We build handling equipment for flat panel plants. Our customers need a dual-arm glass substrate handling robot. It takes large sheets out of cassettes and sets them into process stations on all four sides, so that one hand can remove a finished sheet and the other put in the next without a trip back. People can't carry such sheets, and a tilted or dusty sheet is scrap.

The robot is anchored inside a locked clean-room cell and runs round the clock. Both hands may be loaded, but only one reaches into a station at a time. Each hand must move in a straight line without turning. After a power cut nothing may sink, and the robot must know its position again without a homing run.

The customer supplies the hands and bolts them to a flange to ISO 9409-1-160-11-M12. The floor takes M24 anchors. Power is three-phase 400 V from a separate cabinet.

| Need | Target or limit |
|---|---|
| Payload of each arm, hand included | 120 kg, centred up to 1,250 mm ahead of the hand flange's axis |
| Straight travel of each hand | at least 4,000 mm |
| Reach of the hand flange ahead of the turning axis | at least 2,300 mm |
| Vertical travel | at least 1,750 mm |
| Lowest level of the hand flange | at most 2,100 mm above the floor |
| Turning | at least 270°, at 90°/s or more |
| Floor plate (the robot may overhang it higher up) | within 900 x 1,450 mm |
| Mass without hands | at most 2,100 kg, for the plant's hoists |
| Air at the glass | ISO 14644-1 class 5 |
| Volume | 30 robots a year |
| Cost of the robot without cabinet and hands | at most €130,000 |

# The design

**What 120 kg does so far out**

The worst case is one loaded arm right out. With the flange at the reach I settle on below, 2,557 mm, the load's centre is 3,807 mm ahead of the turning axis: 120 x 9.81 x 3.81 = 4.5 kN·m from the payload alone. With the arms' own weight I estimate 9.6 kN·m of tilt there. Every joint below passes that on, so tilt sizes the bearings, and stiffness counts for more than strength.

**Lifting without a column**

A column with a carriage needs over two metres of open guide beside the glass, and it stays tall when the hands are low. A folding lift has only rotary joints, which can be sealed.

With two equal links working from 12° to 60° above level, 1,750 mm of travel asks for 1,750 / (2 x (sin 60° − sin 12°)) = 1,330 mm a link. I take 1,500, which gives 1,974 mm. The foot axis is 305 above the floor and the hand flange 968 above the top pivot, so the lowest level is 1,897 mm.

One motor could drive both links through a coupling in the lower one. If it is to save the elbow's reducer, that coupling has to carry the elbow's 14.6 kN·m on a wheel of at most 188 mm radius, which is 78 kN. Each link gets its own motor instead. While both links stand at the same angle, the table stays over the foot axis and the lower drive carries only the lift's own weight.

**Keeping the table level**

A motor at the top pivot would add weight at the worst place, and one more drive to pay for. Two rods do the job instead, joined by a crank at the elbow. Their pins stand 285 out and 175 up or down from the link's axis. The rod's lever is 175 cos a + 285 sin a: 175 mm with the link level, and still 217 mm at 108°. Without the 285 it would vanish at 90°, inside the upper link's travel.

I estimate up to 68 kN in a rod. Over 80 x 50 mm that is 17 MPa, and across an eye, 2 x 18 x 50 mm, it is 38 MPa. The bore's notch raises that, and the load reverses as the table turns, so the eyes' fatigue life must be worked out before release. Each rod is one piece of 6061 plate with both eyes bored in one holding, so there is no weld to fatigue and the length is right.

**Lift drives that share their parts**

Both joints use the same 9 kW motor, 25:63 gear pair and motor plate, which serves the cost aim. The motor stands 110 mm off the axis, so cables can pass through the hollow reducer.

- Elbow: 129:1, or 325:1 in all, gives 57 x 325 x 0.85 = 15.7 kN·m. About 900 kg hangs on the top pivot; at 1.47 m that is 13 kN·m, and with the link I estimate 14.6.
- Lower joint: 249:1, or 627:1 in all. The motor would give 30 kN·m, so the reducer's 28 kN·m at start and stop is the limit. A full sideways lean asks an estimated 25.5.

The brakes hold 72 x 325 = 23 kN·m at the elbow and 45 at the foot.

**Arms that run straight on one motor**

A slide with 4 m of travel would put long open guides next to the glass. Two equal links, with joints turning 1:2:1, move the flange on a straight line. At 60° each way, 4,000 mm needs links of 1,155 mm; I take 1,300, which gives 4,503.

Separate elbow and wrist motors would add four drives. One 2 kW motor per arm does it all: a 2:1 belt to the shoulder, a 1:1 belt to the elbow, 75:1 reducers at both, and a 40:80 belt to the wrist. At the shoulder that is 9.6 x 150 x 0.85 = 1.2 kN·m, shared with the elbow and the wrist, and all motion is level, so it only accelerates mass.

| Reducer | Estimated tilt, kN·m | Rated, kN·m |
|---|---|---|
| Arm elbow | 3.4 | 4 |
| Shoulder | 6.1 | 8.8 |
| Swing | 9.6 | 13 |
| Lift elbow | 12.5 | 20 |
| Lower lift | 17 | 27 |

The swing has a 2:1 belt and an 81:1 reducer: 22 x 162 x 0.85 = 3.0 kN·m.

**Cast links on a welded base**

The 2,100 kg limit rules out steel links, which would weigh nearly three times as much at the same walls. At 30 robots a year, sand casting in A356 gives closed boxes with bosses and ribs for the price of patterns. It asks for 1° of draft, core openings and 3 mm of stock on machined faces. The lower link is 404 deep, with walls of 14 at its joints and 10 between. A bulkhead at each end keeps it square under twist.

The base is S235 plate, cut, welded and then machined, because plate needs no pattern. Its floor plate is 810 x 1,290, inside the limit, and the two pedestals stand nearly at its ends, where their spread resists tilt best. The lower motor overhangs the plate by about 230 mm.

**Forks that must not spread**

The upper link is forked at both ends. A fork alone would give under the preload of taper bearings, so one hollow 42CrMo4 shaft ties both cheeks together at each pivot. A support link on the far side from the drives holds the elbow's free side.

**Cables on the axes, grease behind seals**

Six cables pass through the 54 mm bore of the lower reducer. One ends at the elbow motor, and five go on through the elbow reducer, the pivot shafts and the swing reducer. They cross each joint on its axis, so they twist and never drag. Rubber plugs clamp them between joints. The greased pivots and the wrists run between lip seals, and the lower link breathes through a 5 micron filter.

**Building it and getting back in**

The base is welded, machined and screwed together first. The lower reducer and link follow, then the upper link with its crank and top bracket already fitted on the bench. Next come the support link, rods, table, arms and belts, then the harness, and last the covers and lids.

A lift motor's brake is all that holds its axis, so the lift is set down on its buffers before that motor comes off. Couplings part the cables where a belt has to be changed. Two battery cells hang inside a lid of the connector box, and either one keeps the encoders counting while the other is changed.

**Against the brief**

*Payload:* every reducer is inside its rating at rest; to be tested in motion, where the arm elbow is tightest against tilt: 3.4 x 1.15 = 3.9 of 4 kN·m at a lift of 0.15 g. In a full sideways lean, that lift would ask 25.5 x 1.15 = 29.3 kN·m of the lower reducer, which bears 28: the controller needs a lower limit there, still to be set. *Hand travel:* met, 4,503 mm, straight and without turning through the 1:2:1 gearing. *Reach:* met, 2,557 mm. *Vertical travel:* met, 1,974 mm. *Lowest level:* met, 1,897 mm. *Turning range:* met, 330°. *Turning speed:* to be tested; the gearing is laid out for 110°/s, but that is 2,970 rpm, well above the speed at which the motor reaches its full power. *Floor plate:* met, 810 x 1,290 mm with nine M24 anchors. *Hand flange and 400 V supply:* met, with eleven M12 threads and a pin hole on a 160 mm circle, and 400 V motors. *Power cut:* met at rest, since the brakes exceed the holding loads and the encoders have their backup; the drop before the brakes close is to be tested. *Round the clock:* missed, because the lower link has no safe fatigue margin yet. The elbow reducer is to be tested: with both hands loaded it carries a mean 12 kN·m, for which I estimate a life of 24,000 hours, under three years without a break. I ask the buyer how long it must run between changes; if that is longer, it needs a larger reducer.

*Mass:* a sum of the pieces gives 1,880 kg, inside the limit; the first robot must be weighed.

*Air:* to be tested. With open tops on the arms, the belts would run open to the room. So 4 mm aluminium lids on rubber gaskets close them, sunk so that links and hands clear them, and one more lies over the swing belt, though belt changes take longer. This is still the target I am least sure of: a particle count must show whether the arms need suction too.

*Cost:* not costed, so the €130,000 isn't shown; all pieces and the assembly must be priced before release. Shared lift parts, one motor per arm, plate weldments and sand castings serve it. So does using one pivot shaft design twice.

Trade-offs, with what they leave open:

- At full reach the load sinks by an estimated 20 mm and pitches by up to 7 mrad, before table, reducers and bearings give. The lift corrects the height, but no axis corrects the pitch, so the hands must be set up for it. One setting is right at one reach only, so I ask the buyer: how much tilt may a sheet have on its way? Until the answer comes, I count the level sheet as missed; if it is less than the robot gives, stiffer arms or a pitch axis must be worked out.
- Both hand flanges lie at one height, 630 mm apart, so the hands themselves must hold wide sheets at different levels. Whether the customer's hands can is still to be asked.
- While one loaded arm is right out, the controller must keep the other behind mid-stroke and the lift under 0.15 g.
- The wrist belt sees an estimated 22 kN at the swing's peak torque and is good for 24. With under a tenth in hand, that pull must be checked on the first robot before the swing gets its full torque.

One weak spot I don't accept: I estimate that the lower link works close to its fatigue limit. Small shrinkage voids are likely, and a break would drop the lift on anyone beneath it. So the link needs thicker walls, worked out for a safe fatigue margin with such voids, and every casting is X-rayed; the metal comes out of the 220 kg left under the mass limit, and the lower reducer's 25.5 of 28 kN·m must be worked out again with it.

I have yet to put the thicker link into the model that follows. It holds up the release, and so do the fatigue life of the rods' eyes, the pricing and the buyer's answer on tilt.

design.py (build123d, millimetres) builds the pieces and their assembly, and ends with product, the parts list, where each made piece names the folder of its shop programs. Its other words: bodies: what moves as one, the first standing still; joins: how the copies of a body hold; joints: a tree, each at 0 in the pose drawn; loops: pins that close a linkage; couples: gears, screws, belts and cables; cables: drawn only; order: each copy with the way it comes from, and how far; show: about six seconds of the product at work; stands: false if it is held, hung or bolted down; mounted: what a wall, door or bench holds; yearly: how many are made in a year; spec: the ratings, loads, sizes and flows of such a product; drives: what moves each axis; tools: tool points with their payload. Part 1 of 5:

FILE: design.py
"""Dual-arm glass substrate handling robot, 120 kg: a folding lift kept level by two rods, a swing table, two straight-line arms."""
from collections import defaultdict
from contextlib import contextmanager
from functools import cache
from math import acos, asin, atan2, cos, degrees, dist, hypot, pi, radians, sin, sqrt, tan
from types import SimpleNamespace as Sizes

from build123d import *


# ---------------------------------------------------------------- axes and pose
LIFT_LINK, ARM_LINK = 1500, 1300
PIVOT_HEIGHT = 305
LOWER_ANGLE, UPPER_ANGLE = 23.7, 4.7  # each lift link above level
ARM_ANGLE = 30  # first arm links, forward of sideways
ROD_OUT, ROD_UP = 285, 175  # rod pins from their link's axis
LOWER_RANGE, ELBOW_RANGE, SWING_RANGE, SHOULDER_RANGE = (12, 60), (24, 120), 165, 60
OVERRUN = 1.5  # from the end of a range to its stop
SHOULDER_FORWARD, SHOULDER_SIDE = 305, 315

# ---------------------------------------------------------------- shop standards
DRAFT = 1
STOCK = 3  # left on cast faces that are machined
FACED = 2  # milled off each joint face of the base after welding
PRINT = 50  # length of a core print
ROOT = 6  # radius in the corners of cored rooms
FED_BORE = 80  # a bore as cast, where a riser stands on its stock
PILOT_PLAY = 0.1  # off the diameter of a pilot that slides into an H7 bore
GRIP = 0.04  # interference of a pressed ring, on its diameter
PIN_GRIP, STUB_GRIP = 0.05, 0.08  # of the pins and stubs whose load reverses; the castings are warmed to take them
CLAMP_GAP = 0.5  # under a ring or cap that clamps a bearing, so that it never bottoms
ZERO_PIN = 6  # each axis has two holes that line up in the pose as drawn, to set its encoder by
PITCH = {3: 0.5, 4: 0.7, 5: 0.8, 6: 1, 8: 1.25, 10: 1.5, 12: 1.75, 16: 2, 20: 2.5, 24: 3}
TAP_DRILL = {3: 2.5, 4: 3.3, 5: 4.2, 6: 5, 8: 6.8, 10: 8.5, 12: 10.2, 16: 14, 20: 17.5, 24: 21}
CLEARANCE = {3: 3.4, 4: 4.5, 5: 5.5, 6: 6.6, 8: 9, 10: 11, 12: 13.5, 16: 17.5, 20: 22, 24: 26}
SUNK_HEAD = 2.24  # ISO 10642 head, in thread diameters
UP, DOWN = 1, -1
STAND = (Align.CENTER, Align.CENTER, Align.MIN)

# ---------------------------------------------------------------- bought units
# Hollow cycloidal reducers; the seat of the case's flange is at z = flange_at, the carrier's face at z = length
LIFT_REDUCER = Sizes(ratio=129, flange=460, flange_t=30, flange_at=0, body=416, spigot=330, carrier=290, length=154, case_pcd=436, case_n=24, case_m=12, case_start=0, rollers=30,
                     out_pcd=250, out_n=24, out_m=16, bolt_seat=18, tube=60, bore=54, shaft=104, shaft_end=-20, shaft_pcd=84, tube_end=-58)
SWING_REDUCER = Sizes(ratio=81, flange=370, flange_t=24, flange_at=0, body=310, spigot=300, carrier=260, length=119, case_pcd=342, case_n=12, case_m=12, case_start=15, rollers=8,
                      out_pcd=220, out_n=12, out_m=12, bolt_seat=14, tube=60, bore=54, shaft=104, shaft_end=-68, shaft_pcd=84, tube_end=-118)
ARM_REDUCER = Sizes(ratio=75, flange=240, flange_t=16, flange_at=0, body=200, spigot=190, carrier=164, length=88, case_pcd=220, case_n=12, case_m=8, case_start=15, rollers=8,
                    out_pcd=130, out_n=8, out_m=12, bolt_seat=2, tube=32, bore=28, shaft=58, seat=50, key=(14, 3), thread=45, pilot=60)
SHOULDER_UNIT = Sizes(**dict(vars(ARM_REDUCER), flange=346, flange_t=22, flange_at=46, body=284, spigot=280, carrier=250, length=104, case_pcd=320, case_n=15, case_m=12, case_start=0,
                             out_pcd=196, out_n=12, bolt_seat=16))
LOWER_REDUCER = Sizes(**{**vars(LIFT_REDUCER), "ratio": 249, "body": 410, "length": 200})
CARRIER_BACK, CARRIER_PROUD, SPIGOT_LENGTH, RUN = 2, 12, 10, 0.03
# Servo motors with brake and encoder; z = 0 is the flange's face, the shaft points to +z
ARM_MOTOR = Sizes(frame=150, flange_t=18, length=198, cap=90, cap_l=60, spigot=130, pcd=165, m=10, shaft=28, collar=55, tip=118, key=(8, 3), socket=15, mouth=95)
SWING_MOTOR = Sizes(frame=220, flange_t=26, length=223, cap=124, cap_l=50, spigot=200, pcd=235, m=12, shaft=42, collar=78, tip=109, key=(12, 3), socket=24, mouth=110)
LIFT_MOTOR = Sizes(frame=180, flange_t=18, length=305, cap=110, cap_l=45, spigot=114.3, pcd=200, m=12, shaft=35, collar=22, tip=51, key=(10, 3), socket=20, mouth=260)
LIFT_PLUG = Sizes(d=28, length=75, nut=32)
LINK_BEARING = Sizes(bore=150, outer=210, width=45)  # spherical roller, 23930
BASE_BEARING = Sizes(bore=150, outer=210, width=25)  # crossed roller
PIVOT_BEARING = Sizes(bore=150, outer=210, width=38)  # taper roller, 32930
ROD_BEARING = Sizes(bore=50, outer=80, width=40)  # sealed double-row roller, NNF 5010
WRIST_BEARING = Sizes(bore=120, outer=180, width=25)  # crossed roller
PIVOT_SEAL, INNER_SEAL, TUBE_SEAL = Sizes(bore=170, outer=210, width=15), Sizes(bore=150, outer=180, width=15), Sizes(bore=60, outer=75, width=8)
WRIST_SEAL = Sizes(bore=140, outer=160, width=10)
LINK_NUT = Sizes(bore=150, pitch=2, outer=180, width=24)  # KML30
CIRCLIP = Sizes(t=2.5, groove=83.5, slot=2.65, back=7, lug=8.5, gap=10, hole=3)  # DIN 472, 80 x 2.5
WRIST_NUT, PULLEY_NUT = Sizes(bore=120, pitch=2, outer=155, width=20), Sizes(bore=45, pitch=1.5, outer=65, width=10)  # KM24, KM9
# Belts and pulleys: land and back lie each side of the pitch line; a tooth's and a groove's flank are given along that line and in depth
AT10 = Sizes(name="AT10", pitch=10, land=0.85, back=1.15, tooth=[(2.5, 2.5), (3.6, 0)], groove=[(2.7, 2.7), (3.9, 0)], roller=80, grams=0.063)
CARBON = Sizes(name="8M", pitch=8, land=0.8, back=1.7, tooth=[(0.9, 3.4), (2, 2.4), (2.6, 0)], groove=[(1, 3.6), (2.2, 2.55), (2.85, 0)], roller=120, grams=0.038)
DRIVE_BELT, WRIST_BELT = 25, 100
DRIVE_PULLEY, WRIST_PULLEY = 32, 105  # widths over the flanges
SMALL_TEETH, LARGE_TEETH, FIXED_TEETH, WRIST_TEETH = 28, 56, 40, 80
ROLLER_BASE = 20
DRIVE_TENSIONER, WRIST_TENSIONER = Sizes(hub=46, throw=10, m=8, screw=35), Sizes(hub=60, throw=12, m=12, screw=40)
MOUNT = Sizes(m=6, height=12, foot=10, width=16, side=20)  # of a cable tie or coupling; its thread stands to the left of the cable
CONNECTOR = Sizes(length=140, width=43, window=(112, 35), holes=(130, 32), flange=4, behind=22, proud=29)  # size 24B bulkhead housing
BUFFER = Sizes(d=50, height=25, m=10, stud=20)
NIPPLE = Sizes(m=6, stud=5.5, across=7, hexagon=3, head=6.5, height=10.5, bore=2.5)  # DIN 71412 A


# ---------------------------------------------------------------- features
def polar(r, angle, at=(0, 0)):
    return at[0] + r * cos(radians(angle)), at[1] + r * sin(radians(angle))


def ring(pcd, count, start=0, at=(0, 0)):
    return [polar(pcd / 2, start + 360 * k / count, at) for k in range(count)]


def grid(xs, ys):
    return [(x, y) for x in xs for y in ys]


def both(value):
    return -value, value


def pilot_r(d):
    return (d - PILOT_PLAY) / 2


def level(z):
    return Pos(0, 0, z)


def plain(points, d, z, way, length, plane=Plane.XY, **more):
    """Holes that enter at height z and run `way` along the plane's normal; through, unless `blind`."""
    return Sizes(**{**dict(points=points, d=d, z=z, way=way, length=length, plane=plane, tap=0, ream=False, sink=0, blind=False), **more})


def clear(points, m, z, way, length, sunk=False, **more):
    return plain(points, CLEARANCE[m], z, way, length, sink=SUNK_HEAD * m * sunk, **more)


def tapped(points, m, z, way, length, **more):
    return plain(points, TAP_DRILL[m], z, way, length, tap=m, **more)


def reamed(points, d, z, way, length, **more):
    return plain(points, d, z, way, length, ream=True, **more)


def flank(at, angle, z, parting=0, draft=DRAFT):
    """A plane at height z on a cast wall that passes through `at` on the parting and faces along `angle`. A wall that a core forms has negative draft."""
    lean = radians(draft if z > parting else -draft)
    return Plane((*polar((parting - z) * tan(lean), angle, at), z), x_dir=(*polar(1, angle + 90), 0), z_dir=(*polar(cos(lean), angle), sin(lean)))


def tapped_in(planes, m, length, **more):
    return [tapped([(0, 0)], m, 0, DOWN, length, plane=plane, **more) for plane in planes]


def drill_depth(hole):
    """How far the drill of a blind hole runs at its full diameter."""
    return hole.length + (3 * PITCH[hole.tap] if hole.tap else 0.5)


def drill(patterns):
    for hole in patterns:
        r, core = (hole.tap or hole.d) / 2, (hole.d - 0.2 * hole.ream) / 2
        mouth = [(hole.sink / 2, 0), (r, hole.sink / 2 - r)] if hole.sink else [(r, 0)]
        end = [(r, hole.length), (core, hole.length), (core, drill_depth(hole)), (0, drill_depth(hole) + 0.6 * core)] if hole.blind else [(r, hole.length + 1), (0, hole.length + 1)]
        cutter = solid_of([(x, hole.z + hole.way * depth) for x, depth in [(0, -0.5), (mouth[0][0], -0.5), *mouth, *end]])
        add([hole.plane.location * Pos(x, y) * cutter for x, y in hole.points], mode=Mode.SUBTRACT)


def seat(d, mouth, floor, was=0, at=(0, 0), fit=False, lead=0, through=False, above=0.5, plane=Plane.XY):
    """A bore, rebate or spot face of diameter d from `mouth` to `floor`, cut where a hole of diameter `was` is."""
    return Sizes(d=d, mouth=mouth, floor=floor, was=was, at=at, fit=fit, lead=lead or fit * 1, through=through, above=above, plane=plane)


def bore(seats):
    for s in seats:
        out, r = (UP if s.mouth > s.floor else DOWN), s.d / 2
        top, bottom = s.mouth + out * s.above, s.floor - out * s.through
        lead = [(r + s.lead, top), (r + s.lead, s.mouth), (r, s.mouth - out * s.lead)] if s.lead else [(r, top)]
        add(s.plane.location * Pos(*s.at) * solid_of([(0, top), *lead, (r, bottom), (0, bottom)]), mode=Mode.SUBTRACT)


def solid_of(profile):
    """A profile of (radius, z), turned about z."""
    with BuildPart() as part:
        with BuildSketch(Plane.XZ):
            Polygon(*profile, align=None)
        revolve(axis=Axis.Z)
    return part.part


def spun(profile, at=(0, 0), mode=Mode.ADD):
    add(Pos(*at) * solid_of(profile), mode=mode)


def post(r, z0, z1, at=(0, 0), mode=Mode.ADD):
    spun([(0, z0), (r, z0), (r, z1), (0, z1)], at, mode)


def cone(r, z0, z1, at=(0, 0), mode=Mode.ADD, draft=DRAFT):
    """A round boss of radius r at z0, with draft toward z1."""
    spun([(0, z0), (r, z0), (r - abs(z1 - z0) * tan(radians(draft)), z1), (0, z1)], at, mode)


def cored(r, inside, face, at=(0, 0), way=None):
    """The core of a round opening: straight from `inside` to `face`, then its tapered print."""
    way = way or (UP if face > inside else DOWN)
    spun([(0, inside), (r, inside), (r, face), (r - PRINT / 20, face + way * PRINT), (0, face + way * PRINT)], at)


def broken(profile, size=1):
    """The profile with its square outer corners chamfered."""
    sense = sum(a[0] * b[1] - b[0] * a[1] for a, b in zip(profile, profile[1:] + profile[:1]))
    out = []
    for a, b, c in zip(profile[-1:] + profile[:-1], profile, profile[1:] + profile[:1]):
        before, after = dist(a, b), dist(b, c)
        turn = ((b[0] - a[0]) * (c[1] - b[1]) - (b[1] - a[1]) * (c[0] - b[0])) / (before * after)
        if b[0] > 0 and turn * sense > 0 and abs(turn) > 0.99 and min(before, after) > 1.5 * size:
            out += [tuple(q + (p - q) * size / far for p, q in zip(other, b)) for other, far in ((a, before), (c, after))]
        else:
            out.append(b)
    return out


def disc(r, at=(0, 0)):
    with BuildSketch() as sketch:
        with Locations(at):
            Circle(r)
    return sketch.sketch


def outline(*points):
    """A flat outline through the points; a point with a third entry is the middle of an arc."""
    corners = [*points, points[0]]
    with BuildSketch() as sketch:
        with BuildLine():
            for k, (a, b) in enumerate(zip(corners, corners[1:])):
                if len(b) == 3:
                    ThreePointArc(a, b[:2], corners[k + 2])
                elif len(a) == 2:
                    Line(a, b)
        make_face()
    face = sketch.face()
    return face if face.normal_at().Z > 0 else -face


def oblong(x0, x1, y0, y1, r=0):
    with BuildSketch() as sketch:
        with Locations(((x0 + x1) / 2, (y0 + y1) / 2)):
            RectangleRounded(x1 - x0, y1 - y0, r) if r else Rectangle(x1 - x0, y1 - y0)
    return sketch.sketch


def oval(length, width, at):
    with BuildSketch() as sketch:
        with Locations(at):
            SlotOverall(length, width)
    return sketch.sketch


def teardrop(r, reach, half, at=(0, 0)):
    """A circle that runs out on tangents to a straight end, `reach` along x and `half` wide to each side."""
    angle = degrees(atan2(half, abs(reach)) + acos(r / hypot(reach, half)))
    way = 1 if reach > 0 else -1
    x, y = polar(r, angle)
    points = [(reach, -half), (reach, half), (way * x, y), (-way * r, 0, "arc"), (way * x, -y)]
    return outline(*[(p[0] + at[0], p[1] + at[1], *p[2:]) for p in points])


def rounded(sketch, r):
    with BuildSketch() as flat:
        add(sketch)
        fillet(flat.vertices(), r)
    return flat.sketch


def necked(sketch, r, *bosses):
    """The sketch, blended where it runs into these round bosses (radius, centre)."""
    with BuildSketch() as flat:
        add(sketch)
        fillet([v for v in flat.vertices() if abs(v.Y) > 1 and any(abs(dist((v.X, v.Y), at) - radius) < 0.01 for radius, at in bosses)], r)
    return flat.sketch


def pierced(sketch, *windows):
    with BuildSketch() as flat:
        add(sketch)
        for window in windows:
            add(window, mode=Mode.SUBTRACT)
    return flat.sketch


def merged(*sketches):
    with BuildSketch() as flat:
        for sketch in sketches:
            add(sketch)
    return flat.sketch


def slab(sketch, z0, z1, mode=Mode.ADD):
    extrude(Pos(0, 0, z0) * sketch, amount=z1 - z0, dir=(0, 0, 1), mode=mode)


def drafted(sketch, parting, low, high, mode=Mode.ADD, blend=(0, 0), draft=DRAFT):
    """The sketch, at its full size on the parting, drawn with draft; only what lies from low to high is kept. blend rounds its two ends."""
    with BuildPart() as body:
        extrude(Pos(0, 0, parting) * sketch, amount=max(high - parting, parting - low), taper=draft)
        mirror(about=Plane.XY.offset(parting))
        with Locations((0, 0, low)):
            Box(5000, 5000, high - low, align=STAND, mode=Mode.INTERSECT)
        for end, r in zip((0, -1), blend):
            if r:
                fillet(body.faces().sort_by(Axis.Z)[end].edges(), r)
    add(body.part, mode=mode)


def casting(shell, cores, seats, holes):
    with BuildPart() as part:
        add(shell)
        add(cores, mode=Mode.SUBTRACT)
        bore(seats)
        drill(holes)
    return part.part


def plate(sketch, thickness, seats=(), holes=(), z=0):
    with BuildPart() as part:
        slab(sketch, z, z + thickness)
        bore(seats)
        drill(holes)
    return part.part


def turned(profile, holes=()):
    with BuildPart() as part:
        spun(profile)
        drill(holes)
    return part.part


def case_bolts(unit, at=(0, 0), turn=0):
    return ring(unit.case_pcd, unit.case_n, unit.case_start + turn, at)


def carrier_bolts(unit, at=(0, 0)):
    return ring(unit.out_pcd, unit.out_n, 180 / unit.out_n, at)


def motor_bolts(motor, at=(0, 0)):
    return ring(motor.pcd, 4, 45, at)


COUPLING_FEET = (-32, -16)


def mount_screws(mounts):
    """Where the threads of these mounts (piece, place, heading) stand: one under a tie, two under a coupling."""
    return [polar(MOUNT.side, angle + 90, polar(x, angle, at)) for piece, at, angle in mounts for x in (COUPLING_FEET if "coupling" in piece else [0])]


# ---------------------------------------------------------------- belt runs
def pitch_radius(teeth, profile):
    return teeth * profile.pitch / (2 * pi)


def belt_legs(wheels):
    """A loop, counter-clockwise round wheels (x, y, radius; a roller on its back has a negative one): for each wheel its arc, then the straight that leaves it."""
    headings = []
    for (x0, y0, r0), (x1, y1, r1) in zip(wheels, wheels[1:] + wheels[:1]):
        apart = hypot(x1 - x0, y1 - y0)
        headings.append((atan2(y1 - y0, x1 - x0) - asin((r1 - r0) / apart), sqrt(apart ** 2 - (r1 - r0) ** 2)))
    return [Sizes(x=x, y=y, r=r, enter=before, arc=abs(r) * (((after - before) * r / abs(r)) % (2 * pi)), run=run)
            for (x, y, r), (before, _), (after, run) in zip(wheels, headings[-1:] + headings[:-1], headings)]


def belt_point(legs, s, out):
    """The point s along the pitch line and `out` toward the belt's back."""
    s %= sum(leg.arc + leg.run for leg in legs)
    for leg in legs:
        if s <= leg.arc + leg.run or leg is legs[-1]:
            heading, on = leg.enter + min(s, leg.arc) / leg.r, max(s - leg.arc, 0)
            return leg.x + (leg.r + out) * sin(heading) + on * cos(heading), leg.y - (leg.r + out) * cos(heading) + on * sin(heading)
        s -= leg.arc + leg.run


def belt_run(profile, first, second, apart, teeth, roller_x=None):
    """A belt of so many teeth from a pulley at the origin to one on +x, with its roller pressed in from -y until it is tight.
    The first pulley has a groove on +x; `timing` is the angle of a groove of the second."""
    wheels = [(0, 0, pitch_radius(first, profile)), (apart, 0, pitch_radius(second, profile))]
    roller, bend = None, -profile.roller / 2 - profile.back
    if roller_x:
        slack, tight = bend - wheels[0][2] - (wheels[1][2] - wheels[0][2]) * roller_x / apart + 2, 0
        for _ in range(40):
            roller = (roller_x, (slack + tight) / 2)
            trial = [wheels[0], (*roller, bend), wheels[1]]
            slack, tight = (roller[1], tight) if sum(leg.arc + leg.run for leg in belt_legs(trial)) < teeth * profile.pitch else (slack, roller[1])
        wheels = trial
    legs = belt_legs(wheels)
    start = (pi / 2 - legs[0].enter) * legs[0].r
    timing = degrees(legs[-1].enter - pi / 2 + (start - sum(leg.arc + leg.run for leg in legs[:-1])) / legs[-1].r) % (360 / second)
    return Sizes(profile=profile, legs=legs, teeth=teeth, start=start, timing=timing, roller=roller)


def throw(tensioner, at=(0, 0)):
    """The screw of an eccentric tension roller, from the roller's centre."""
    return at[0] + tensioner.throw, at[1]


# ---------------------------------------------------------------- base
BASE_HALF, BASE_NEAR, BASE_FAR, BASE_T = 405, -400, 890, 25
PAD_X, PAD_Y, PAD_T = 160, 235, 12
BASE_TOP = PAD_T + BASE_T
ANCHOR = 32  # for M24 floor anchors
ANCHOR_X, ANCHOR_IN = 350, (75, 195)
NEAR_ANCHORS, FAR_ANCHORS = [BASE_NEAR + y for y in ANCHOR_IN], [BASE_FAR - y for y in ANCHOR_IN]
JACK, JACK_IN = 20, sum(ANCHOR_IN) / 2  # threads for the screws that level the base, too small to take a hoist ring
HOIST_RING, BASE_HOISTS = 24, grid([-340], (-125, 385))  # each ring seats on the bare plate, and has its whole thickness for thread
NEAR_JACK, FAR_JACK = BASE_NEAR + JACK_IN, BASE_FAR - JACK_IN
MIDDLE_ANCHOR, MIDDLE_PAD = (300, 205), 110  # takes the pull of the lower rod
BASE_WINDOWS = [(-215, 215, 320, 870, 40), (-230, 110, -380, -312, 30), (-385, -270, -60, 320, 40)]  # under both pedestals and behind the tie rib
BASE_POCKET, BASE_SKIN = (-222, 172, -250, 305, 6), 4  # from below, between the strips that carry the pedestals, the rib and the rod bracket
RAIL_IN, RAIL_OUT, RAIL_T = 180, 380, 12 - FACED
RAIL_TOP = BASE_TOP + RAIL_T
FOOT_T, FOOT_NEAR, FOOT_FAR = 20 - FACED, (445, 310), 850  # its near edge, to the left and to the right
FOOT_TOP = RAIL_TOP + FOOT_T
FOOT_TONGUE, FOOT_WINDOWS = (225, 965), [(-160, 160, 250, 696), (-100, 100, 795, 935)]  # for the lower link's hub to dip into, and under the connector box
FOOT_SCREWS = [(310, 345), *grid(both(310), [480, 615]), *grid(both(305), [765, 828])]
FOOT_DOWELS = grid(both(240), [545])
SUPPORT_LAND, SUPPORT_BED = (-326, 184, -425, -256), BASE_TOP - FACED  # milled in one holding with the rails
SUPPORT_SCREWS = [(-298, -350), (-190, -288), (-70, -288), (70, -288), (152, -350)]
SUPPORT_DOWELS = [(-250, -288), (152, -288)]
SUPPORT_NEAR, SUPPORT_T, SUPPORT_HALF, SUPPORT_RISE = -380, 40, 122, 125
SUPPORT_SIDES, SUPPORT_FOOT_T = (-392, -262), 40 - FACED
SUPPORT_FOOT, POST_FOOT = (-SUPPORT_HALF, 178, *SUPPORT_SIDES), (-320, -SUPPORT_HALF, *SUPPORT_SIDES)
POST = [(-122, 0), (-122, 285), (-275, 285), (-275, 150), (-240, 95), (-240, 0)]  # side post, from the support foot's top
POST_T = 30
RIB_X, RIB_T, RIB_SPAN, RIB_HEIGHTS = -240, 20, (-250, 440), (45, 116)
RIB_LAND = 345  # from here its top is level, as a stop of the lower link
BRACKET_FOOT = (190, 290)
BRACKET_SCREWS, BRACKET_DOWELS = grid([ROD_OUT + x for x in both(62)], both(124)), grid([ROD_OUT], both(124))
BRACKET_CHEEK_R, BRACKET_CHEEK_T, BRACKET_LEAN = 60, 60, 20
UPRIGHT_R, UPRIGHT_LEAN, UPRIGHT_SKIM = 215, 15.5, 1
UPRIGHT_RING_R = LOWER_REDUCER.flange / 2 + 5  # behind the hub of the lower link
CHEEK_HEIGHT, CHEEK_WIDTH, CHEEK_INSET = 200, 100, 6
CHEEK_FOOT, CHEEK_LEAN = 40, 10  # each cheek thickens inward toward its foot, and is welded through to foot and upright


def arch(r, drop, lean):
    """A round top about the origin whose sides lean out to a straight foot at y = drop."""
    x, y = polar(r, -lean)
    half = r / cos(radians(lean)) + drop * tan(radians(lean))
    return outline((-half, drop), (-x, y), (0, -r, "arc"), (x, y), (half, drop))


def anchors(points):
    return [disc(ANCHOR / 2, at) for at in points]


def jacks(points):
    return [disc(CLEARANCE[JACK] / 2, at) for at in points]


BASE_HOLES = [tapped(FOOT_SCREWS + BRACKET_SCREWS, 16, BASE_T, DOWN, BASE_T), reamed(FOOT_DOWELS + BRACKET_DOWELS, 16, BASE_T, DOWN, BASE_T),
              tapped(SUPPORT_SCREWS, 16, BASE_T - FACED, DOWN, BASE_T - FACED), reamed(SUPPORT_DOWELS, 16, BASE_T - FACED, DOWN, BASE_T - FACED),
              tapped(grid(both(ANCHOR_X), (NEAR_JACK, FAR_JACK)), JACK, BASE_T, DOWN, BASE_T), tapped(BASE_HOISTS, HOIST_RING, BASE_T, DOWN, BASE_T)]


def base_flat():
    return pierced(oblong(-BASE_HALF, BASE_HALF, BASE_NEAR, BASE_FAR), *[oblong(*window) for window in BASE_WINDOWS],
                   *anchors([*grid(both(ANCHOR_X), NEAR_ANCHORS + FAR_ANCHORS), MIDDLE_ANCHOR]))


def make_base_plate():
    with BuildPart() as base:
        slab(base_flat(), 0, BASE_T)
        slab(oblong(*SUPPORT_LAND, 12), BASE_T - FACED, BASE_T, Mode.SUBTRACT)
        slab(oblong(*BASE_POCKET), 0, BASE_T - BASE_SKIN, Mode.SUBTRACT)
        drill(BASE_HOLES)
    return base.part


def pad_flat():
    """From the corner of the base plate inward."""
    return pierced(oblong(0, PAD_X, 0, PAD_Y), *anchors(grid([BASE_HALF - ANCHOR_X], ANCHOR_IN)), *jacks([(BASE_HALF - ANCHOR_X, JACK_IN)]))


def make_floor_pad():
    return plate(pad_flat(), PAD_T)


def middle_pad_flat():
    return pierced(oblong(*both(MIDDLE_PAD / 2), *both(MIDDLE_PAD / 2)), disc(ANCHOR / 2))


def make_middle_pad():
    return plate(middle_pad_flat(), PAD_T)


def rail_holes(way):
    return [clear([at for at in FOOT_SCREWS if way * at[0] > 0], 16, RAIL_T, DOWN, RAIL_T), reamed([at for at in FOOT_DOWELS if way * at[0] > 0], 16, RAIL_T, DOWN, RAIL_T)]


LONG_RAIL_HOLES = [*rail_holes(1), clear(BRACKET_SCREWS, 16, RAIL_T, DOWN, RAIL_T), reamed(BRACKET_DOWELS, 16, RAIL_T, DOWN, RAIL_T)]
SHORT_RAIL_HOLES = rail_holes(-1)


def long_rail_flat():
    return pierced(oblong(RAIL_IN, RAIL_OUT, BASE_NEAR, FOOT_FAR), *anchors([*grid([ANCHOR_X], NEAR_ANCHORS + FAR_ANCHORS), MIDDLE_ANCHOR]),
                   *jacks(grid([ANCHOR_X], (NEAR_JACK, FAR_JACK))))


def make_long_rail():
    return plate(long_rail_flat(), RAIL_T, holes=LONG_RAIL_HOLES)


def short_rail_flat():
    return pierced(oblong(-RAIL_OUT, -RAIL_IN, FOOT_NEAR[0], FOOT_FAR), *anchors(grid([-ANCHOR_X], FAR_ANCHORS)), *jacks([(-ANCHOR_X, FAR_JACK)]))


def make_short_rail():
    return plate(short_rail_flat(), RAIL_T, holes=SHORT_RAIL_HOLES)


def rib_flat():
    return outline((RIB_SPAN[0], 0), (RIB_SPAN[1], 0), (RIB_SPAN[1], RIB_HEIGHTS[1]), (RIB_LAND, RIB_HEIGHTS[1]), (RIB_SPAN[0], RIB_HEIGHTS[0]))


def make_tie_rib():
    return plate(rib_flat(), RIB_T)


# Connector box behind the drive pedestal
BOX_Y, BOX_LENGTH, BOX_WIDTH, BOX_HEIGHT, BOX_T, BOX_BEND = 872, 360, 170, 130, 4, 4
HOOD_GAP, HOOD_FLANGE = 0.5, 36
HOOD_HALF, HOOD_HEIGHT = BOX_LENGTH / 2 + HOOD_GAP + BOX_T, BOX_HEIGHT + HOOD_GAP + BOX_T
TRAY_SCREWS, HOOD_SCREWS, EARTH_SCREW = grid(both(140), [20]), grid(both(207), [5, 60]), (-120, 0)
BOX_ENTRY, BOX_ENTRY_AT = 96, (-5, -22)
PANEL, PANEL_AT, PANEL_WINDOW, PANEL_SCREWS = (176, 114), (-88, 69), (146, 98), grid(both(81), both(45))  # it comes off with the connectors, to open the box where it stands
CONNECTOR_ROWS = both(27)  # power, signal
BOARD, BOARD_T, BOARD_AT, BOARD_STANDOFF = (100, 64), 1.6, (118, 70), 10
BOARD_SCREWS, BOARD_WINDOW = grid(both(45), both(27)), (104, 68)
LID, LID_SCREWS = (116, 96), grid(both(45), both(41))  # it carries the battery board, so that the cells are changed from outside
CELL_AT, CELL_PEGS = grid([8], both(11)), [(-2.75, -6), (-49.25, 6)]  # the plus ends of two AA holders, and the pegs of each
BOARD_PLUG = (38, 0, 12)  # where the lead leaves the board's plug
DRIVE_FOOT_HOLES = [clear(FOOT_SCREWS, 16, FOOT_T, DOWN, FOOT_T), reamed(FOOT_DOWELS, 16, FOOT_T, DOWN, FOOT_T),
                    tapped([(x, BOX_Y + y) for x, y in [*TRAY_SCREWS, *HOOD_SCREWS, EARTH_SCREW]], 6, FOOT_T, DOWN, FOOT_T)]


def drive_foot_flat():
    side = [(RAIL_OUT, FOOT_FAR), (FOOT_TONGUE[0], FOOT_FAR), FOOT_TONGUE]
    front = [(-RAIL_OUT, FOOT_NEAR[0]), (0, FOOT_NEAR[0]), (0, FOOT_NEAR[1]), (RAIL_OUT, FOOT_NEAR[1])]
    return pierced(outline(*front, *side, *[(-x, y) for x, y in side[::-1]]), *[oblong(*window, 40) for window in FOOT_WINDOWS],
                   *anchors(grid(both(ANCHOR_X), FAR_ANCHORS)), *jacks(grid(both(ANCHOR_X), [FAR_JACK])))


def make_drive_foot():
    return plate(drive_foot_flat(), FOOT_T, holes=DRIVE_FOOT_HOLES)


def drive_cheek_flat():
    outer, inner = [CHEEK_HEIGHT * tan(radians(lean)) for lean in (UPRIGHT_LEAN, CHEEK_LEAN)]
    return outline((0, 0), (CHEEK_HEIGHT, outer), (CHEEK_HEIGHT, CHEEK_FOOT + inner), (0, CHEEK_FOOT))


def make_drive_cheek():
    return plate(drive_cheek_flat(), CHEEK_WIDTH, z=-CHEEK_WIDTH / 2)


def sole_holes(foot):
    screwed, pinned = [[at for at in points if foot[0] < at[0] < foot[1]] for points in (SUPPORT_SCREWS, SUPPORT_DOWELS)]
    return [clear(screwed, 16, SUPPORT_FOOT_T, DOWN, SUPPORT_FOOT_T), reamed(pinned, 16, SUPPORT_FOOT_T, DOWN, SUPPORT_FOOT_T)]


SUPPORT_FOOT_HOLES, POST_FOOT_HOLES = sole_holes(SUPPORT_FOOT), sole_holes(POST_FOOT)


def make_support_foot():
    return plate(oblong(*SUPPORT_FOOT), SUPPORT_FOOT_T, holes=SUPPORT_FOOT_HOLES)


def make_post_foot():
    return plate(oblong(*POST_FOOT), SUPPORT_FOOT_T, holes=POST_FOOT_HOLES)


def make_side_post():
    return plate(outline(*POST), POST_T)


BRACKET_FOOT_HOLES = [clear(BRACKET_SCREWS, 16, FOOT_T, DOWN, FOOT_T), reamed(BRACKET_DOWELS, 16, FOOT_T, DOWN, FOOT_T)]


def bracket_foot_flat():
    return oblong(ROD_OUT - BRACKET_FOOT[0] / 2, ROD_OUT + BRACKET_FOOT[0] / 2, *both(BRACKET_FOOT[1] / 2))


def make_bracket_foot():
    return plate(bracket_foot_flat(), FOOT_T, holes=BRACKET_FOOT_HOLES)


# ---------------------------------------------------------------- lift drives
# Pieces of the lift lie with x along their link and z across the robot, measured from the plane of the rods.
LOWER_SEAT, ELBOW_SEAT = 700, 332  # where each reducer's case is screwed on
DRIVE_WALL, DRIVE_PLATE, DRIVE_PLATE_T = 48, 418, 20
MODULE, GEAR_TEETH, PINION_TEETH, BACKLASH = 2.5, 63, 25, 0.15
MOTOR_OFFSET = MODULE * (GEAR_TEETH + PINION_TEETH) / 2
GEAR_WIDTH, GEAR_BORE, GEAR_PILOT, GEAR_WELL, PINION_WIDTH = 28, 66, 3, 8, 30
KEYWAY_DEPTH = 3.3  # DIN 6885, in the hub
PLATE_SCREWS, PLATE_DOWELS = ring(356, 6, 30), ring(356, 2, 110)
# A motor plate is located by one round dowel, a gear or pulley by its pilot. A diamond pin clocks each: its two lands bear along the circle that it stands on,
# and its relieved head takes up the error of the radius. The head is larger than the shank and lies in a blind hole, so the pin can't walk out
DIAMOND = Sizes(shank=6, shank_length=12, grip=0.02, head=8, head_length=14, play=0.05)
TIE_RODS = [polar(176, angle) for angle in (55, 125, 235, 305)]
SHAFT_SCREWS, SHAFT_DOWEL = ring(LIFT_REDUCER.shaft_pcd, 6, 30), ring(LIFT_REDUCER.shaft_pcd, 1)
WASHER, WASHER_T = 54, 4
GREASE_IN, GREASE_OUT = (-125, 80), (60, -135)  # nipple and outlet of the room that gears and reducer share


def drive_wall_holes(unit, z):
    return [tapped(case_bolts(unit), unit.case_m, z, UP, 28, blind=True), tapped(PLATE_SCREWS, 8, z + DRIVE_WALL, DOWN, 18, blind=True),
            reamed(PLATE_DOWELS, DIAMOND.head, z + DRIVE_WALL, DOWN, DIAMOND.head_length, blind=True)]


UPRIGHT_DROP, UPRIGHT_T, UPRIGHT_CUT = PIVOT_HEIGHT - FOOT_TOP, DRIVE_WALL + 2 * UPRIGHT_SKIM, LIFT_REDUCER.spigot - 8
UPRIGHT_SEATS = [seat(LOWER_REDUCER.flange + 4, 0, UPRIGHT_SKIM, UPRIGHT_CUT), seat(LIFT_REDUCER.spigot, UPRIGHT_SKIM, UPRIGHT_T, UPRIGHT_CUT, fit=True, through=True),
                 seat(DRIVE_PLATE + 4, UPRIGHT_T, UPRIGHT_T - UPRIGHT_SKIM, UPRIGHT_CUT)]
UPRIGHT_HOLES = drive_wall_holes(LOWER_REDUCER, UPRIGHT_SKIM)


def upright_flat():
    return pierced(merged(arch(UPRIGHT_R, UPRIGHT_DROP, UPRIGHT_LEAN), disc(UPRIGHT_RING_R)), disc(UPRIGHT_CUT / 2))


def make_drive_upright():
    return plate(upright_flat(), UPRIGHT_T, UPRIGHT_SEATS, UPRIGHT_HOLES)


PLATE_TUBE_HOLE = LIFT_REDUCER.tube + 2
DRIVE_PLATE_SEATS = [seat(TUBE_SEAL.outer, 0, TUBE_SEAL.width + 0.5, PLATE_TUBE_HOLE, fit=True, lead=0.5),
                     seat(LIFT_MOTOR.spigot, 0, DRIVE_PLATE_T, LIFT_MOTOR.spigot - 3, (MOTOR_OFFSET, 0), fit=True, lead=0.5, through=True)]
PLATE_CLAMP, PLATE_CLAMP_T = 70, 8
PLATE_CLAMP_SEAT = seat(PLATE_CLAMP, DRIVE_PLATE_T, DRIVE_PLATE_T - PLATE_CLAMP_T, PLATE_TUBE_HOLE, lead=1)
DRIVE_PLATE_DOWELS = [reamed([at], d, 0, UP, DRIVE_PLATE_T) for at, d in zip(PLATE_DOWELS, (8, DIAMOND.shank))]
DRIVE_PLATE_HOLES = [clear(PLATE_SCREWS, 8, DRIVE_PLATE_T, DOWN, DRIVE_PLATE_T, sunk=True), tapped([*TIE_RODS, GREASE_OUT], 10, DRIVE_PLATE_T, DOWN, DRIVE_PLATE_T),
                     tapped([GREASE_IN], NIPPLE.m, DRIVE_PLATE_T, DOWN, DRIVE_PLATE_T),
                     tapped(motor_bolts(LIFT_MOTOR, (MOTOR_OFFSET, 0)), LIFT_MOTOR.m, DRIVE_PLATE_T, DOWN, DRIVE_PLATE_T)]


def drive_plate_flat():
    return pierced(disc(DRIVE_PLATE / 2), *[disc(s.was / 2, s.at) for s in DRIVE_PLATE_SEATS])


def make_lift_motor_plate():
    return plate(drive_plate_flat(), DRIVE_PLATE_T, [*DRIVE_PLATE_SEATS, PLATE_CLAMP_SEAT], [*DRIVE_PLATE_DOWELS, *DRIVE_PLATE_HOLES])


def spur(teeth):
    """Involute teeth of 20 degrees, one of them on +x."""
    pitch = MODULE * teeth / 2
    base, root, tip = pitch * cos(radians(20)), pitch - 1.25 * MODULE, pitch + MODULE
    involute = lambda r: tan(acos(min(base / r, 1))) - acos(min(base / r, 1))
    half = lambda r: degrees((pi * MODULE / 2 - BACKLASH) / (2 * pitch) + involute(pitch) - involute(r))
    radii = [root + (tip - root) * k / 4 for k in range(5)]
    with BuildSketch() as sketch:
        with BuildLine():
            for k in range(teeth):
                rising, falling = [[polar(r, 360 * k / teeth + way * half(r)) for r in radii] for way in both(1)]
                Spline(*rising)
                Line(rising[-1], falling[-1])
                Spline(*falling[::-1])
                Line(falling[0], polar(root, 360 * (k + 1) / teeth - half(root)))
        make_face()
    return sketch.sketch


def gear_blank(over=0):
    """z = 0 is the side toward the motor; `over` is left in the pilot for grinding."""
    r, tip = LIFT_REDUCER.shaft / 2, MODULE * (GEAR_TEETH / 2 + 1)
    return broken([(r, 0), (tip, 0), (tip, GEAR_WIDTH), (r - over, GEAR_WIDTH), (r - over, GEAR_WIDTH - GEAR_PILOT), (GEAR_BORE / 2, GEAR_WIDTH - GEAR_PILOT),
                   (GEAR_BORE / 2, GEAR_WELL), (r, GEAR_WELL)], 0.5)


GEAR_WEB = GEAR_WIDTH - GEAR_PILOT - GEAR_WELL
GEAR_HOLES = [clear(SHAFT_SCREWS, 6, GEAR_WELL, UP, GEAR_WEB), reamed(SHAFT_DOWEL, DIAMOND.shank, GEAR_WELL, UP, GEAR_WEB)]


@cache
def make_lift_gear():
    with BuildPart() as gear:
        spun(gear_blank())
        slab(spur(GEAR_TEETH), 0, GEAR_WIDTH, Mode.INTERSECT)
        drill(GEAR_HOLES)
    return gear.part


def pinion_blank(over=0):
    r, tip = LIFT_MOTOR.shaft / 2 - over, MODULE * (PINION_TEETH / 2 + 1)
    return broken([(r, 0), (tip, 0), (tip, PINION_WIDTH), (r, PINION_WIDTH)], 0.5)


@cache
def make_lift_pinion():
    with BuildPart() as pinion:
        spun(pinion_blank())
        slab(spur(PINION_TEETH), 0, PINION_WIDTH, Mode.INTERSECT)
        slab(oblong(0, LIFT_MOTOR.shaft / 2 + KEYWAY_DEPTH, *both(LIFT_MOTOR.key[0] / 2)), 0, PINION_WIDTH, Mode.SUBTRACT)
    return pinion.part


def washer_flat():
    return pierced(disc(WASHER / 2), disc(CLEARANCE[10] / 2))


def make_shaft_washer():
    return plate(washer_flat(), WASHER_T)


# ---------------------------------------------------------------- covers
COVER = Sizes(d=250, opening=218, pcd=235, count=6, sunk=0)
SIDE_COVER = Sizes(d=148, opening=116, pcd=132, count=4, sunk=3)
COVER_T, COVER_RIM = 4, 16
GASKET_T, GASKET_FITTED = 1, 0.8


def cover_depth(cover):
    return cover.sunk + COVER_T + GASKET_FITTED


def cover_screws(cover, at=(0, 0)):
    return ring(cover.pcd, cover.count, 180 / cover.count, at)


def cover_seat(cover, face, inward, at):
    return seat(cover.d + 2, face, face + inward * cover_depth(cover), cover.opening, at)


def cover_holes(cover, face, inward, at):
    return tapped(cover_screws(cover, at), 4, face + inward * cover_depth(cover), inward, COVER_RIM - cover_depth(cover))


def cover_sinks(cover):
    return [clear(cover_screws(cover), 4, COVER_T, DOWN, COVER_T, sunk=True)]


def gasket_flat(cover):
    return pierced(disc(cover.d / 2), disc(cover.opening / 2), *[disc(CLEARANCE[4] / 2, at) for at in cover_screws(cover)])


def make_joint_cover():
    return plate(disc(COVER.d / 2), COVER_T, holes=cover_sinks(COVER))


def make_side_cover():
    return plate(disc(SIDE_COVER.d / 2), COVER_T, holes=cover_sinks(SIDE_COVER))


def make_joint_gasket():
    return plate(gasket_flat(COVER), GASKET_T)


def make_side_gasket():
    return plate(gasket_flat(SIDE_COVER), GASKET_T)


# Lids close the openings over the belts, to keep their dust from the glass. Each lies on a gasket too
SWING_LID = Sizes(d=434, opening=412, pcd=423, count=12, sunk=0)
ELBOW_LID = Sizes(d=290, opening=260, pcd=275, count=8, sunk=0)
LID_THREAD = 9


def make_swing_lid():
    return plate(disc(SWING_LID.d / 2), COVER_T, holes=cover_sinks(SWING_LID))


def make_elbow_lid():
    return plate(disc(ELBOW_LID.d / 2), COVER_T, holes=cover_sinks(ELBOW_LID))


def make_swing_lid_gasket():
    return plate(gasket_flat(SWING_LID), GASKET_T)


def make_elbow_lid_gasket():
    return plate(gasket_flat(ELBOW_LID), GASKET_T)


# ---------------------------------------------------------------- lower link
LOWER_WALL, LOWER_PARTING = 14, 352
# A bulkhead at each end, with a window for the harness, keeps the beam square under twist; between them its wall is thinner
LOWER_SKIN, LOWER_SKIN_SPAN = 10, (280, 1100)
LOWER_BULKHEADS = [Sizes(x=238, t=12, window=(-110, 110, 375, 550, 80)), Sizes(x=1258, t=20, window=(-80, 80, 412, 478, 32))]
HUB_R, HUB_NEAR, HUB_FAR, HUB_BLEND = 250, 320, 693, 20
LOWER_CARRIER = LOWER_SEAT - LOWER_REDUCER.length
HUB_WEB, HUB_WEB_RIM, HAUNCH, HUB_BOSS_R, CABLE_HOLE = (LOWER_CARRIER - 40, LOWER_CARRIER + 4), 30, 12, 152, 80
LOWER_BEAM_HALF, LOWER_BEAM_NEAR, LOWER_BEAM_FAR, LOWER_BEAM_BLEND = 202, 330, (640, 470), 14  # far side at the hub and at the head
HEAD_NEAR, HEAD_STEP, HEAD_FAR = 319, 375, 505
HEAD_STEP_R, HEAD_RIM_R, HEAD_OPENING_R = 240, 226, 211
HEAD_FLOOR, HEAD_PAD_R = ELBOW_SEAT + 40, 190
REDUCER_ROOM = 5  # round the flange of a reducer that turns in a link
VENT, VENT_FLOOR, VENT_COLLAR, VENT_SHOULDER = 190, 366, 374, 160
VENT_SCREWS, VENT_FLANGE_T = ring(175, 4, 45), 14  # the breather comes out to reach the harness
DRUM_R, DRUM_T, DRUM_END, DRUM_BLEND, DRUM_REBATE = 215, 3, 757, 9, 6
ELBOW = (LIFT_LINK, 0)
# Two lugs on the hub carry buffers: one lands on the drive foot, the other on the tie rib. Each is laid out as it lies when it lands
LOW_LUG = Sizes(angle=LOWER_RANGE[0] - OVERRUN, drop=PIVOT_HEIGHT - FOOT_TOP - BUFFER.height, reach=240, z=(342, 468), wall=20, x=205, buffers=(380, 435))
HIGH_LUG = Sizes(angle=LOWER_RANGE[1] + OVERRUN, drop=PIVOT_HEIGHT - BASE_TOP - RIB_HEIGHTS[1] - BUFFER.height, reach=-276, z=(342, 410), nose=28, x=-245, buffers=(380,))
LOWER_BUFFERS = [flank(polar(lug.drop, lug.angle + 90, polar(lug.x, lug.angle)), lug.angle + 90, z, LOWER_PARTING) for lug in (LOW_LUG, HIGH_LUG) for z in lug.buffers]
# The robot is lifted with both links at 12 degrees and the arms sideways, by a hoist ring here and the two in the base plate
HOIST, HOIST_BOSS, HOIST_THREAD = flank((1150, -LOWER_BEAM_HALF), -90, 420, LOWER_PARTING), (26, 56), 36


def low_lug(wall):
    return Rot(0, 0, LOW_LUG.angle) * oblong(LOW_LUG.reach / 3, LOW_LUG.reach - wall, LOW_LUG.drop / 2, LOW_LUG.drop - wall, 8)


def high_lug():
    lug, root = HIGH_LUG, HUB_R - LOWER_WALL
    return Rot(0, 0, lug.angle) * outline((lug.reach, lug.drop), (lug.reach, lug.drop - lug.nose), (-root, 0), (-sqrt(root ** 2 - lug.drop ** 2), lug.drop))


def lower_beam(wall):
    with BuildPart() as beam:
        drafted(oblong(0, LIFT_LINK, *both(LOWER_BEAM_HALF - wall)), LOWER_PARTING, LOWER_BEAM_NEAR + wall, HUB_FAR)
        split(bisect_by=Plane((0, 0, LOWER_BEAM_FAR[0] - wall), z_dir=(LOWER_BEAM_FAR[0] - LOWER_BEAM_FAR[1], 0, LIFT_LINK)), keep=Keep.BOTTOM)
        corners = [e for e in beam.edges() if e.length > LIFT_LINK / 2 and abs(e.center().Z - LOWER_PARTING) > 1]
        fillet(corners, ROOT if wall else LOWER_BEAM_BLEND)
    return beam.part


def lower_beam_middle():
    with BuildPart() as room:
        add(lower_beam(LOWER_SKIN))
        slab(oblong(*LOWER_SKIN_SPAN, *both(HUB_R)), HUB_NEAR, HUB_FAR, Mode.INTERSECT)
        for end in (0, -1):
            face = room.faces().sort_by(Axis.X)[end]
            chamfer(face.edges(), LOWER_WALL - LOWER_SKIN + 0.5, 20, reference=face)
    return room.part


@cache
def lower_link_shell():
    with BuildPart() as shell:
        drafted(disc(HUB_R), LOWER_PARTING, HUB_NEAR, HUB_FAR, blend=(HUB_BLEND, 0))
        spun([(0, HEAD_NEAR), (HUB_R - 1, HEAD_NEAR), (HUB_R, LOWER_PARTING), (HUB_R - 1, HEAD_STEP), (HEAD_STEP_R, HEAD_STEP), (HEAD_RIM_R, HEAD_FAR), (0, HEAD_FAR)], ELBOW)
        add(lower_beam(0))
        drafted(low_lug(0), LOWER_PARTING, *LOW_LUG.z)
        drafted(high_lug(), LOWER_PARTING, *HIGH_LUG.z)
    return shell.part

@cache
def lower_link_cores():
    wall, ring_top = LOWER_WALL, ELBOW_SEAT + DRIVE_WALL + STOCK
    with BuildPart() as core:
        drafted(disc(HUB_R - wall), LOWER_PARTING, HUB_NEAR + wall, HUB_FAR - wall, blend=(HUB_BLEND - wall, ROOT))
        spun([(0, HEAD_FLOOR), (HEAD_STEP_R - wall, HEAD_FLOOR), (HEAD_RIM_R - wall + 2, HEAD_FAR - 16), (0, HEAD_FAR - 16)], ELBOW)
        add(lower_beam(wall))
        add(lower_beam_middle())
        for bulkhead in LOWER_BULKHEADS:
            with BuildSketch(Plane.YZ.offset(bulkhead.x)):
                add(pierced(oblong(*both(HUB_R), HUB_NEAR, HUB_FAR), oblong(*bulkhead.window)))
            extrude(amount=bulkhead.t, mode=Mode.SUBTRACT)
        drafted(low_lug(LOW_LUG.wall), LOWER_PARTING, LOW_LUG.z[0] + wall, LOW_LUG.z[1] - wall)
        add(HOIST.location * solid_of([(0, 0), (HOIST_BOSS[0] + ROOT, 0), (HOIST_BOSS[0], -HOIST_BOSS[1]), (0, -HOIST_BOSS[1])]), mode=Mode.SUBTRACT)
        low, high, rim = HUB_WEB[1] - HUB_WEB_RIM, HUB_WEB[1], HUB_R - wall
        spun([(0, HUB_WEB[0]), (HUB_BOSS_R - 10, HUB_WEB[0]), (rim - HAUNCH, low), (rim, low - HAUNCH), (rim, high + HAUNCH), (rim - HAUNCH, high), (0, high)], mode=Mode.SUBTRACT)
        post(VENT / 2 + 12, HUB_NEAR, VENT_COLLAR, mode=Mode.SUBTRACT)
        post(HEAD_STEP_R, HEAD_NEAR, HEAD_FLOOR, ELBOW, Mode.SUBTRACT)
        post(HEAD_PAD_R, HEAD_NEAR, ring_top, ELBOW, Mode.SUBTRACT)
        cored(VENT / 2 - STOCK, VENT_FLOOR - STOCK, HUB_NEAR)
        post(VENT_SHOULDER / 2, VENT_FLOOR - STOCK - 1, VENT_COLLAR + 1)
        cored(LOWER_REDUCER.flange / 2 + REDUCER_ROOM, HUB_FAR - 42, HUB_FAR)
        cored(LIFT_REDUCER.flange / 2 + REDUCER_ROOM, ELBOW_SEAT - STOCK, HEAD_NEAR, ELBOW)
        cored(HEAD_OPENING_R, HEAD_FAR - 20, HEAD_FAR, ELBOW)
    return core.part


LOWER_LINK_SEATS = [seat(VENT, HUB_NEAR, VENT_FLOOR, VENT_SHOULDER, fit=True),
                    seat(LIFT_REDUCER.flange + 4, ELBOW_SEAT - STOCK, ELBOW_SEAT, at=ELBOW),
                    seat(LIFT_REDUCER.spigot, ELBOW_SEAT, ELBOW_SEAT + DRIVE_WALL + STOCK, at=ELBOW, fit=True, through=True),
                    seat(LOWER_REDUCER.carrier, HUB_WEB[1], LOWER_CARRIER, CABLE_HOLE, fit=True), seat(CABLE_HOLE, *HUB_WEB, lead=1, through=True),
                    seat(2 * HEAD_PAD_R + 4, ELBOW_SEAT + DRIVE_WALL + STOCK, ELBOW_SEAT + DRIVE_WALL, LIFT_REDUCER.spigot, ELBOW),
                    seat(2 * DRUM_R + 1, HEAD_FAR, HEAD_FAR - DRUM_REBATE, 2 * HEAD_OPENING_R, ELBOW, lead=1)]
LOWER_LINK_HOLES = [tapped(carrier_bolts(LOWER_REDUCER), LOWER_REDUCER.out_m, LOWER_CARRIER, DOWN, LOWER_CARRIER - HUB_WEB[0]), tapped(VENT_SCREWS, 4, VENT_FLOOR, UP, VENT_COLLAR - VENT_FLOOR),
                    *[Sizes(**{**vars(h), "points": [(x + LIFT_LINK, y) for x, y in h.points]}) for h in drive_wall_holes(LIFT_REDUCER, ELBOW_SEAT)],
                    *tapped_in(LOWER_BUFFERS[:-1], BUFFER.m, LOW_LUG.wall + 3), *tapped_in(LOWER_BUFFERS[-1:], BUFFER.m, BUFFER.stud + 3, blind=True),
                    *tapped_in([HOIST], HOIST_RING, HOIST_THREAD, blind=True)]


GATE_FLAT, GATE_FLAT_END = (LIFT_LINK / 2 - 70, LIFT_LINK / 2 + 70, LOWER_BEAM_HALF - 0.5, HUB_R + 10), LOWER_PARTING + 18  # where the ingate is cut off


def make_lower_link():
    with BuildPart() as link:
        add(casting(lower_link_shell(), lower_link_cores(), LOWER_LINK_SEATS, LOWER_LINK_HOLES))
        slab(oblong(*GATE_FLAT, 10), LOWER_BEAM_NEAR, GATE_FLAT_END, Mode.SUBTRACT)
    return link.part


FILTER, FILTER_T = 100, 4  # the link breathes through it
VENT_BUSH = broken([(42, 28), (62, 28), (62, VENT_FLANGE_T), (pilot_r(VENT), VENT_FLANGE_T), (pilot_r(VENT), 0), (FILTER / 2 + 0.1, 0), (FILTER / 2 + 0.1, FILTER_T), (42, FILTER_T)])

VENT_BUSH_HOLES = [clear(VENT_SCREWS, 4, VENT_FLANGE_T, DOWN, VENT_FLANGE_T, sunk=True)]


def make_vent_bush():
    return turned(VENT_BUSH, VENT_BUSH_HOLES)


DRUM_DEPTH = DRUM_END - DRUM_T - HEAD_FAR + DRUM_REBATE
DRUM_HOLES = [clear(TIE_RODS, 10, -DRUM_T, UP, DRUM_T)]


def make_motor_drum():
    with BuildPart() as drum:
        post(DRUM_R, -DRUM_T, DRUM_DEPTH)
        fillet(drum.faces().sort_by(Axis.Z)[0].edges(), DRUM_BLEND + DRUM_T)
        offset(amount=-DRUM_T, openings=drum.faces().sort_by(Axis.Z)[-1])
        drill(DRUM_HOLES)
    return drum.part


# ---------------------------------------------------------------- support link and its stubs
LINK_PARTING, LINK_WALL = -445, 11
EYE_R, EYE = 138, (-456, -386)
LINK_HALF, LINK_BEAM, LINK_BLEND = 102, (-452, -388), 6
BOSS_R, BOSS = 144, (-490, -325)
POCKET_REACH, POCKET_HALF, POCKET_FLOOR, POCKET_RIM, POCKET_LEDGE = 200, 100, -420, 12, 22
CHANNEL, CHANNEL_BAYS = (150, LIFT_LINK - 215), 4  # open to the far side
EYE_SHOULDER, BOSS_SHOULDER, LINK_LIP, EYE_LIP = -436, -397, 194, 8
STUB_BORE, STUB_COLLAR, STUB_RELIEF = 124, 166, 138
# The crossed roller bearing in the eye keeps the link from rolling; the spherical one in the boss follows the elbow. A screwed ring holds each against its lip
LINK_ENDS = [Sizes(bearing=BASE_BEARING, at=(0, 0), face=EYE[1], shoulder=EYE_SHOULDER), Sizes(bearing=LINK_BEARING, at=ELBOW, face=BOSS[1], shoulder=BOSS_SHOULDER)]
RETAINER, RETAINER_BORE, RETAINER_T, RETAINER_PCD, RETAINER_COUNT = 246, 196, 15, 228, 8
LOWER_ZERO = (145, -45)  # radius and angle, on the upright


@cache
def support_link_shell():
    bay = (CHANNEL[1] - CHANNEL[0]) / CHANNEL_BAYS
    with BuildPart() as shell:
        drafted(disc(EYE_R), LINK_PARTING, *EYE)
        drafted(oblong(0, LIFT_LINK, *both(LINK_HALF)), LINK_PARTING, *LINK_BEAM, blend=(LINK_BLEND, 0))
        drafted(teardrop(BOSS_R, -POCKET_REACH, POCKET_HALF, ELBOW), LINK_PARTING, BOSS[0], LINK_BEAM[1])
        cone(BOSS_R - 2, LINK_BEAM[1], BOSS[1], ELBOW)
        for k in range(CHANNEL_BAYS):
            x = CHANNEL[0] + k * bay
            drafted(oblong(x + LINK_WALL / 2, x + bay - LINK_WALL / 2, *both(LINK_HALF - LINK_WALL), 20), LINK_BEAM[1], LINK_BEAM[0] + LINK_WALL, LINK_BEAM[1] + 1,
                    Mode.SUBTRACT, blend=(ROOT, 0), draft=2)
    return shell.part


@cache
def support_link_cores():
    r, half = BOSS_R - POCKET_RIM, POCKET_HALF - POCKET_RIM
    with BuildPart() as core:
        cored(BASE_BEARING.outer / 2, EYE_SHOULDER - EYE_LIP, EYE[0])
        cored(LINK_LIP / 2, LINK_PARTING, EYE[1])
        cored(LINK_LIP / 2, LINK_PARTING, BOSS[1], ELBOW)
        drafted(teardrop(r, POCKET_RIM - POCKET_REACH, half, ELBOW), LINK_PARTING, BOSS[0] - PRINT, POCKET_FLOOR)
        x = LIFT_LINK - POCKET_REACH
        slab(oblong(x, x + POCKET_RIM + POCKET_LEDGE, *both(POCKET_HALF)), LINK_BEAM[0], POCKET_FLOOR + 1, Mode.SUBTRACT)
    return core.part


def retainer_bed(end):
    return end.shoulder + end.bearing.width - CLAMP_GAP


def retainer_screws(at=(0, 0)):
    return ring(RETAINER_PCD, RETAINER_COUNT, 0, at)


SUPPORT_LINK_SEATS = [s for end in LINK_ENDS for s in (seat(RETAINER + 2, end.face, retainer_bed(end), LINK_LIP, end.at),
                                                       seat(end.bearing.outer - GRIP, retainer_bed(end), end.shoulder, LINK_LIP, end.at, fit=True))]
SUPPORT_LINK_HOLES = [*[tapped(retainer_screws(end.at), 6, retainer_bed(end), DOWN, 17, blind=True) for end in LINK_ENDS],
                      reamed([polar(LOWER_ZERO[0], LOWER_ZERO[1] + LOWER_ANGLE)], ZERO_PIN, LINK_BEAM[1], DOWN, 12, blind=True)]


def make_support_link():
    return casting(support_link_shell(), support_link_cores(), SUPPORT_LINK_SEATS, SUPPORT_LINK_HOLES)


RETAINER_HOLES = [clear(retainer_screws(), 6, RETAINER_T, DOWN, RETAINER_T)]


def retainer_flat():
    return pierced(disc(RETAINER / 2), disc(RETAINER_BORE / 2))


def make_bearing_retainer():
    return plate(retainer_flat(), RETAINER_T, holes=RETAINER_HOLES)


def stub_nose(shoulder, bearing):
    """Journal and M150 x 2 thread of a stub, from its shoulder toward +z, and back along the bore to where that widens."""
    r, end, step = bearing.bore / 2, shoulder + bearing.width + LINK_NUT.width + 1, shoulder - 15
    return [(r, shoulder), (r, end), (STUB_BORE / 2, end), (STUB_BORE / 2, step), (STUB_RELIEF / 2, step - 7)]


SUPPORT_FAR = SUPPORT_NEAR + SUPPORT_T
BASE_STUB_FLANGE, BASE_STUB_FLANGE_T, BASE_STUB_SCREWS = 218, 16, ring(194, 6, 30)
BASE_STUB_SHOULDER = SUPPORT_FAR - EYE_SHOULDER - BASE_BEARING.width
BASE_STUB = broken([(STUB_RELIEF / 2, -BASE_STUB_FLANGE_T), (BASE_STUB_FLANGE / 2, -BASE_STUB_FLANGE_T), (BASE_STUB_FLANGE / 2, 0), (pilot_r(STUB_COLLAR), 0),
                    (pilot_r(STUB_COLLAR), BASE_STUB_SHOULDER), *stub_nose(BASE_STUB_SHOULDER, BASE_BEARING)])
BASE_STUB_HOLES = [clear(BASE_STUB_SCREWS, 10, -BASE_STUB_FLANGE_T, UP, BASE_STUB_FLANGE_T)]


def make_base_stub():
    return turned(BASE_STUB, BASE_STUB_HOLES)


SUPPORT_DROP, SUPPORT_CUT = PIVOT_HEIGHT - SUPPORT_BED - SUPPORT_FOOT_T, STUB_COLLAR - 8
SUPPORT_SEATS = [seat(STUB_COLLAR, SUPPORT_T, 0, SUPPORT_CUT, fit=True, through=True)]
SUPPORT_HOLES = [tapped(BASE_STUB_SCREWS, 10, SUPPORT_T, DOWN, SUPPORT_T), reamed([polar(*LOWER_ZERO)], ZERO_PIN, SUPPORT_T, DOWN, SUPPORT_T)]


def support_flat():
    return pierced(oblong(*both(SUPPORT_HALF), -SUPPORT_RISE, SUPPORT_DROP), disc(SUPPORT_CUT / 2))


def make_support_upright():
    return plate(support_flat(), SUPPORT_T, SUPPORT_SEATS, SUPPORT_HOLES)


# ---------------------------------------------------------------- upper link
UPPER_WALL, FORK = 14, 128
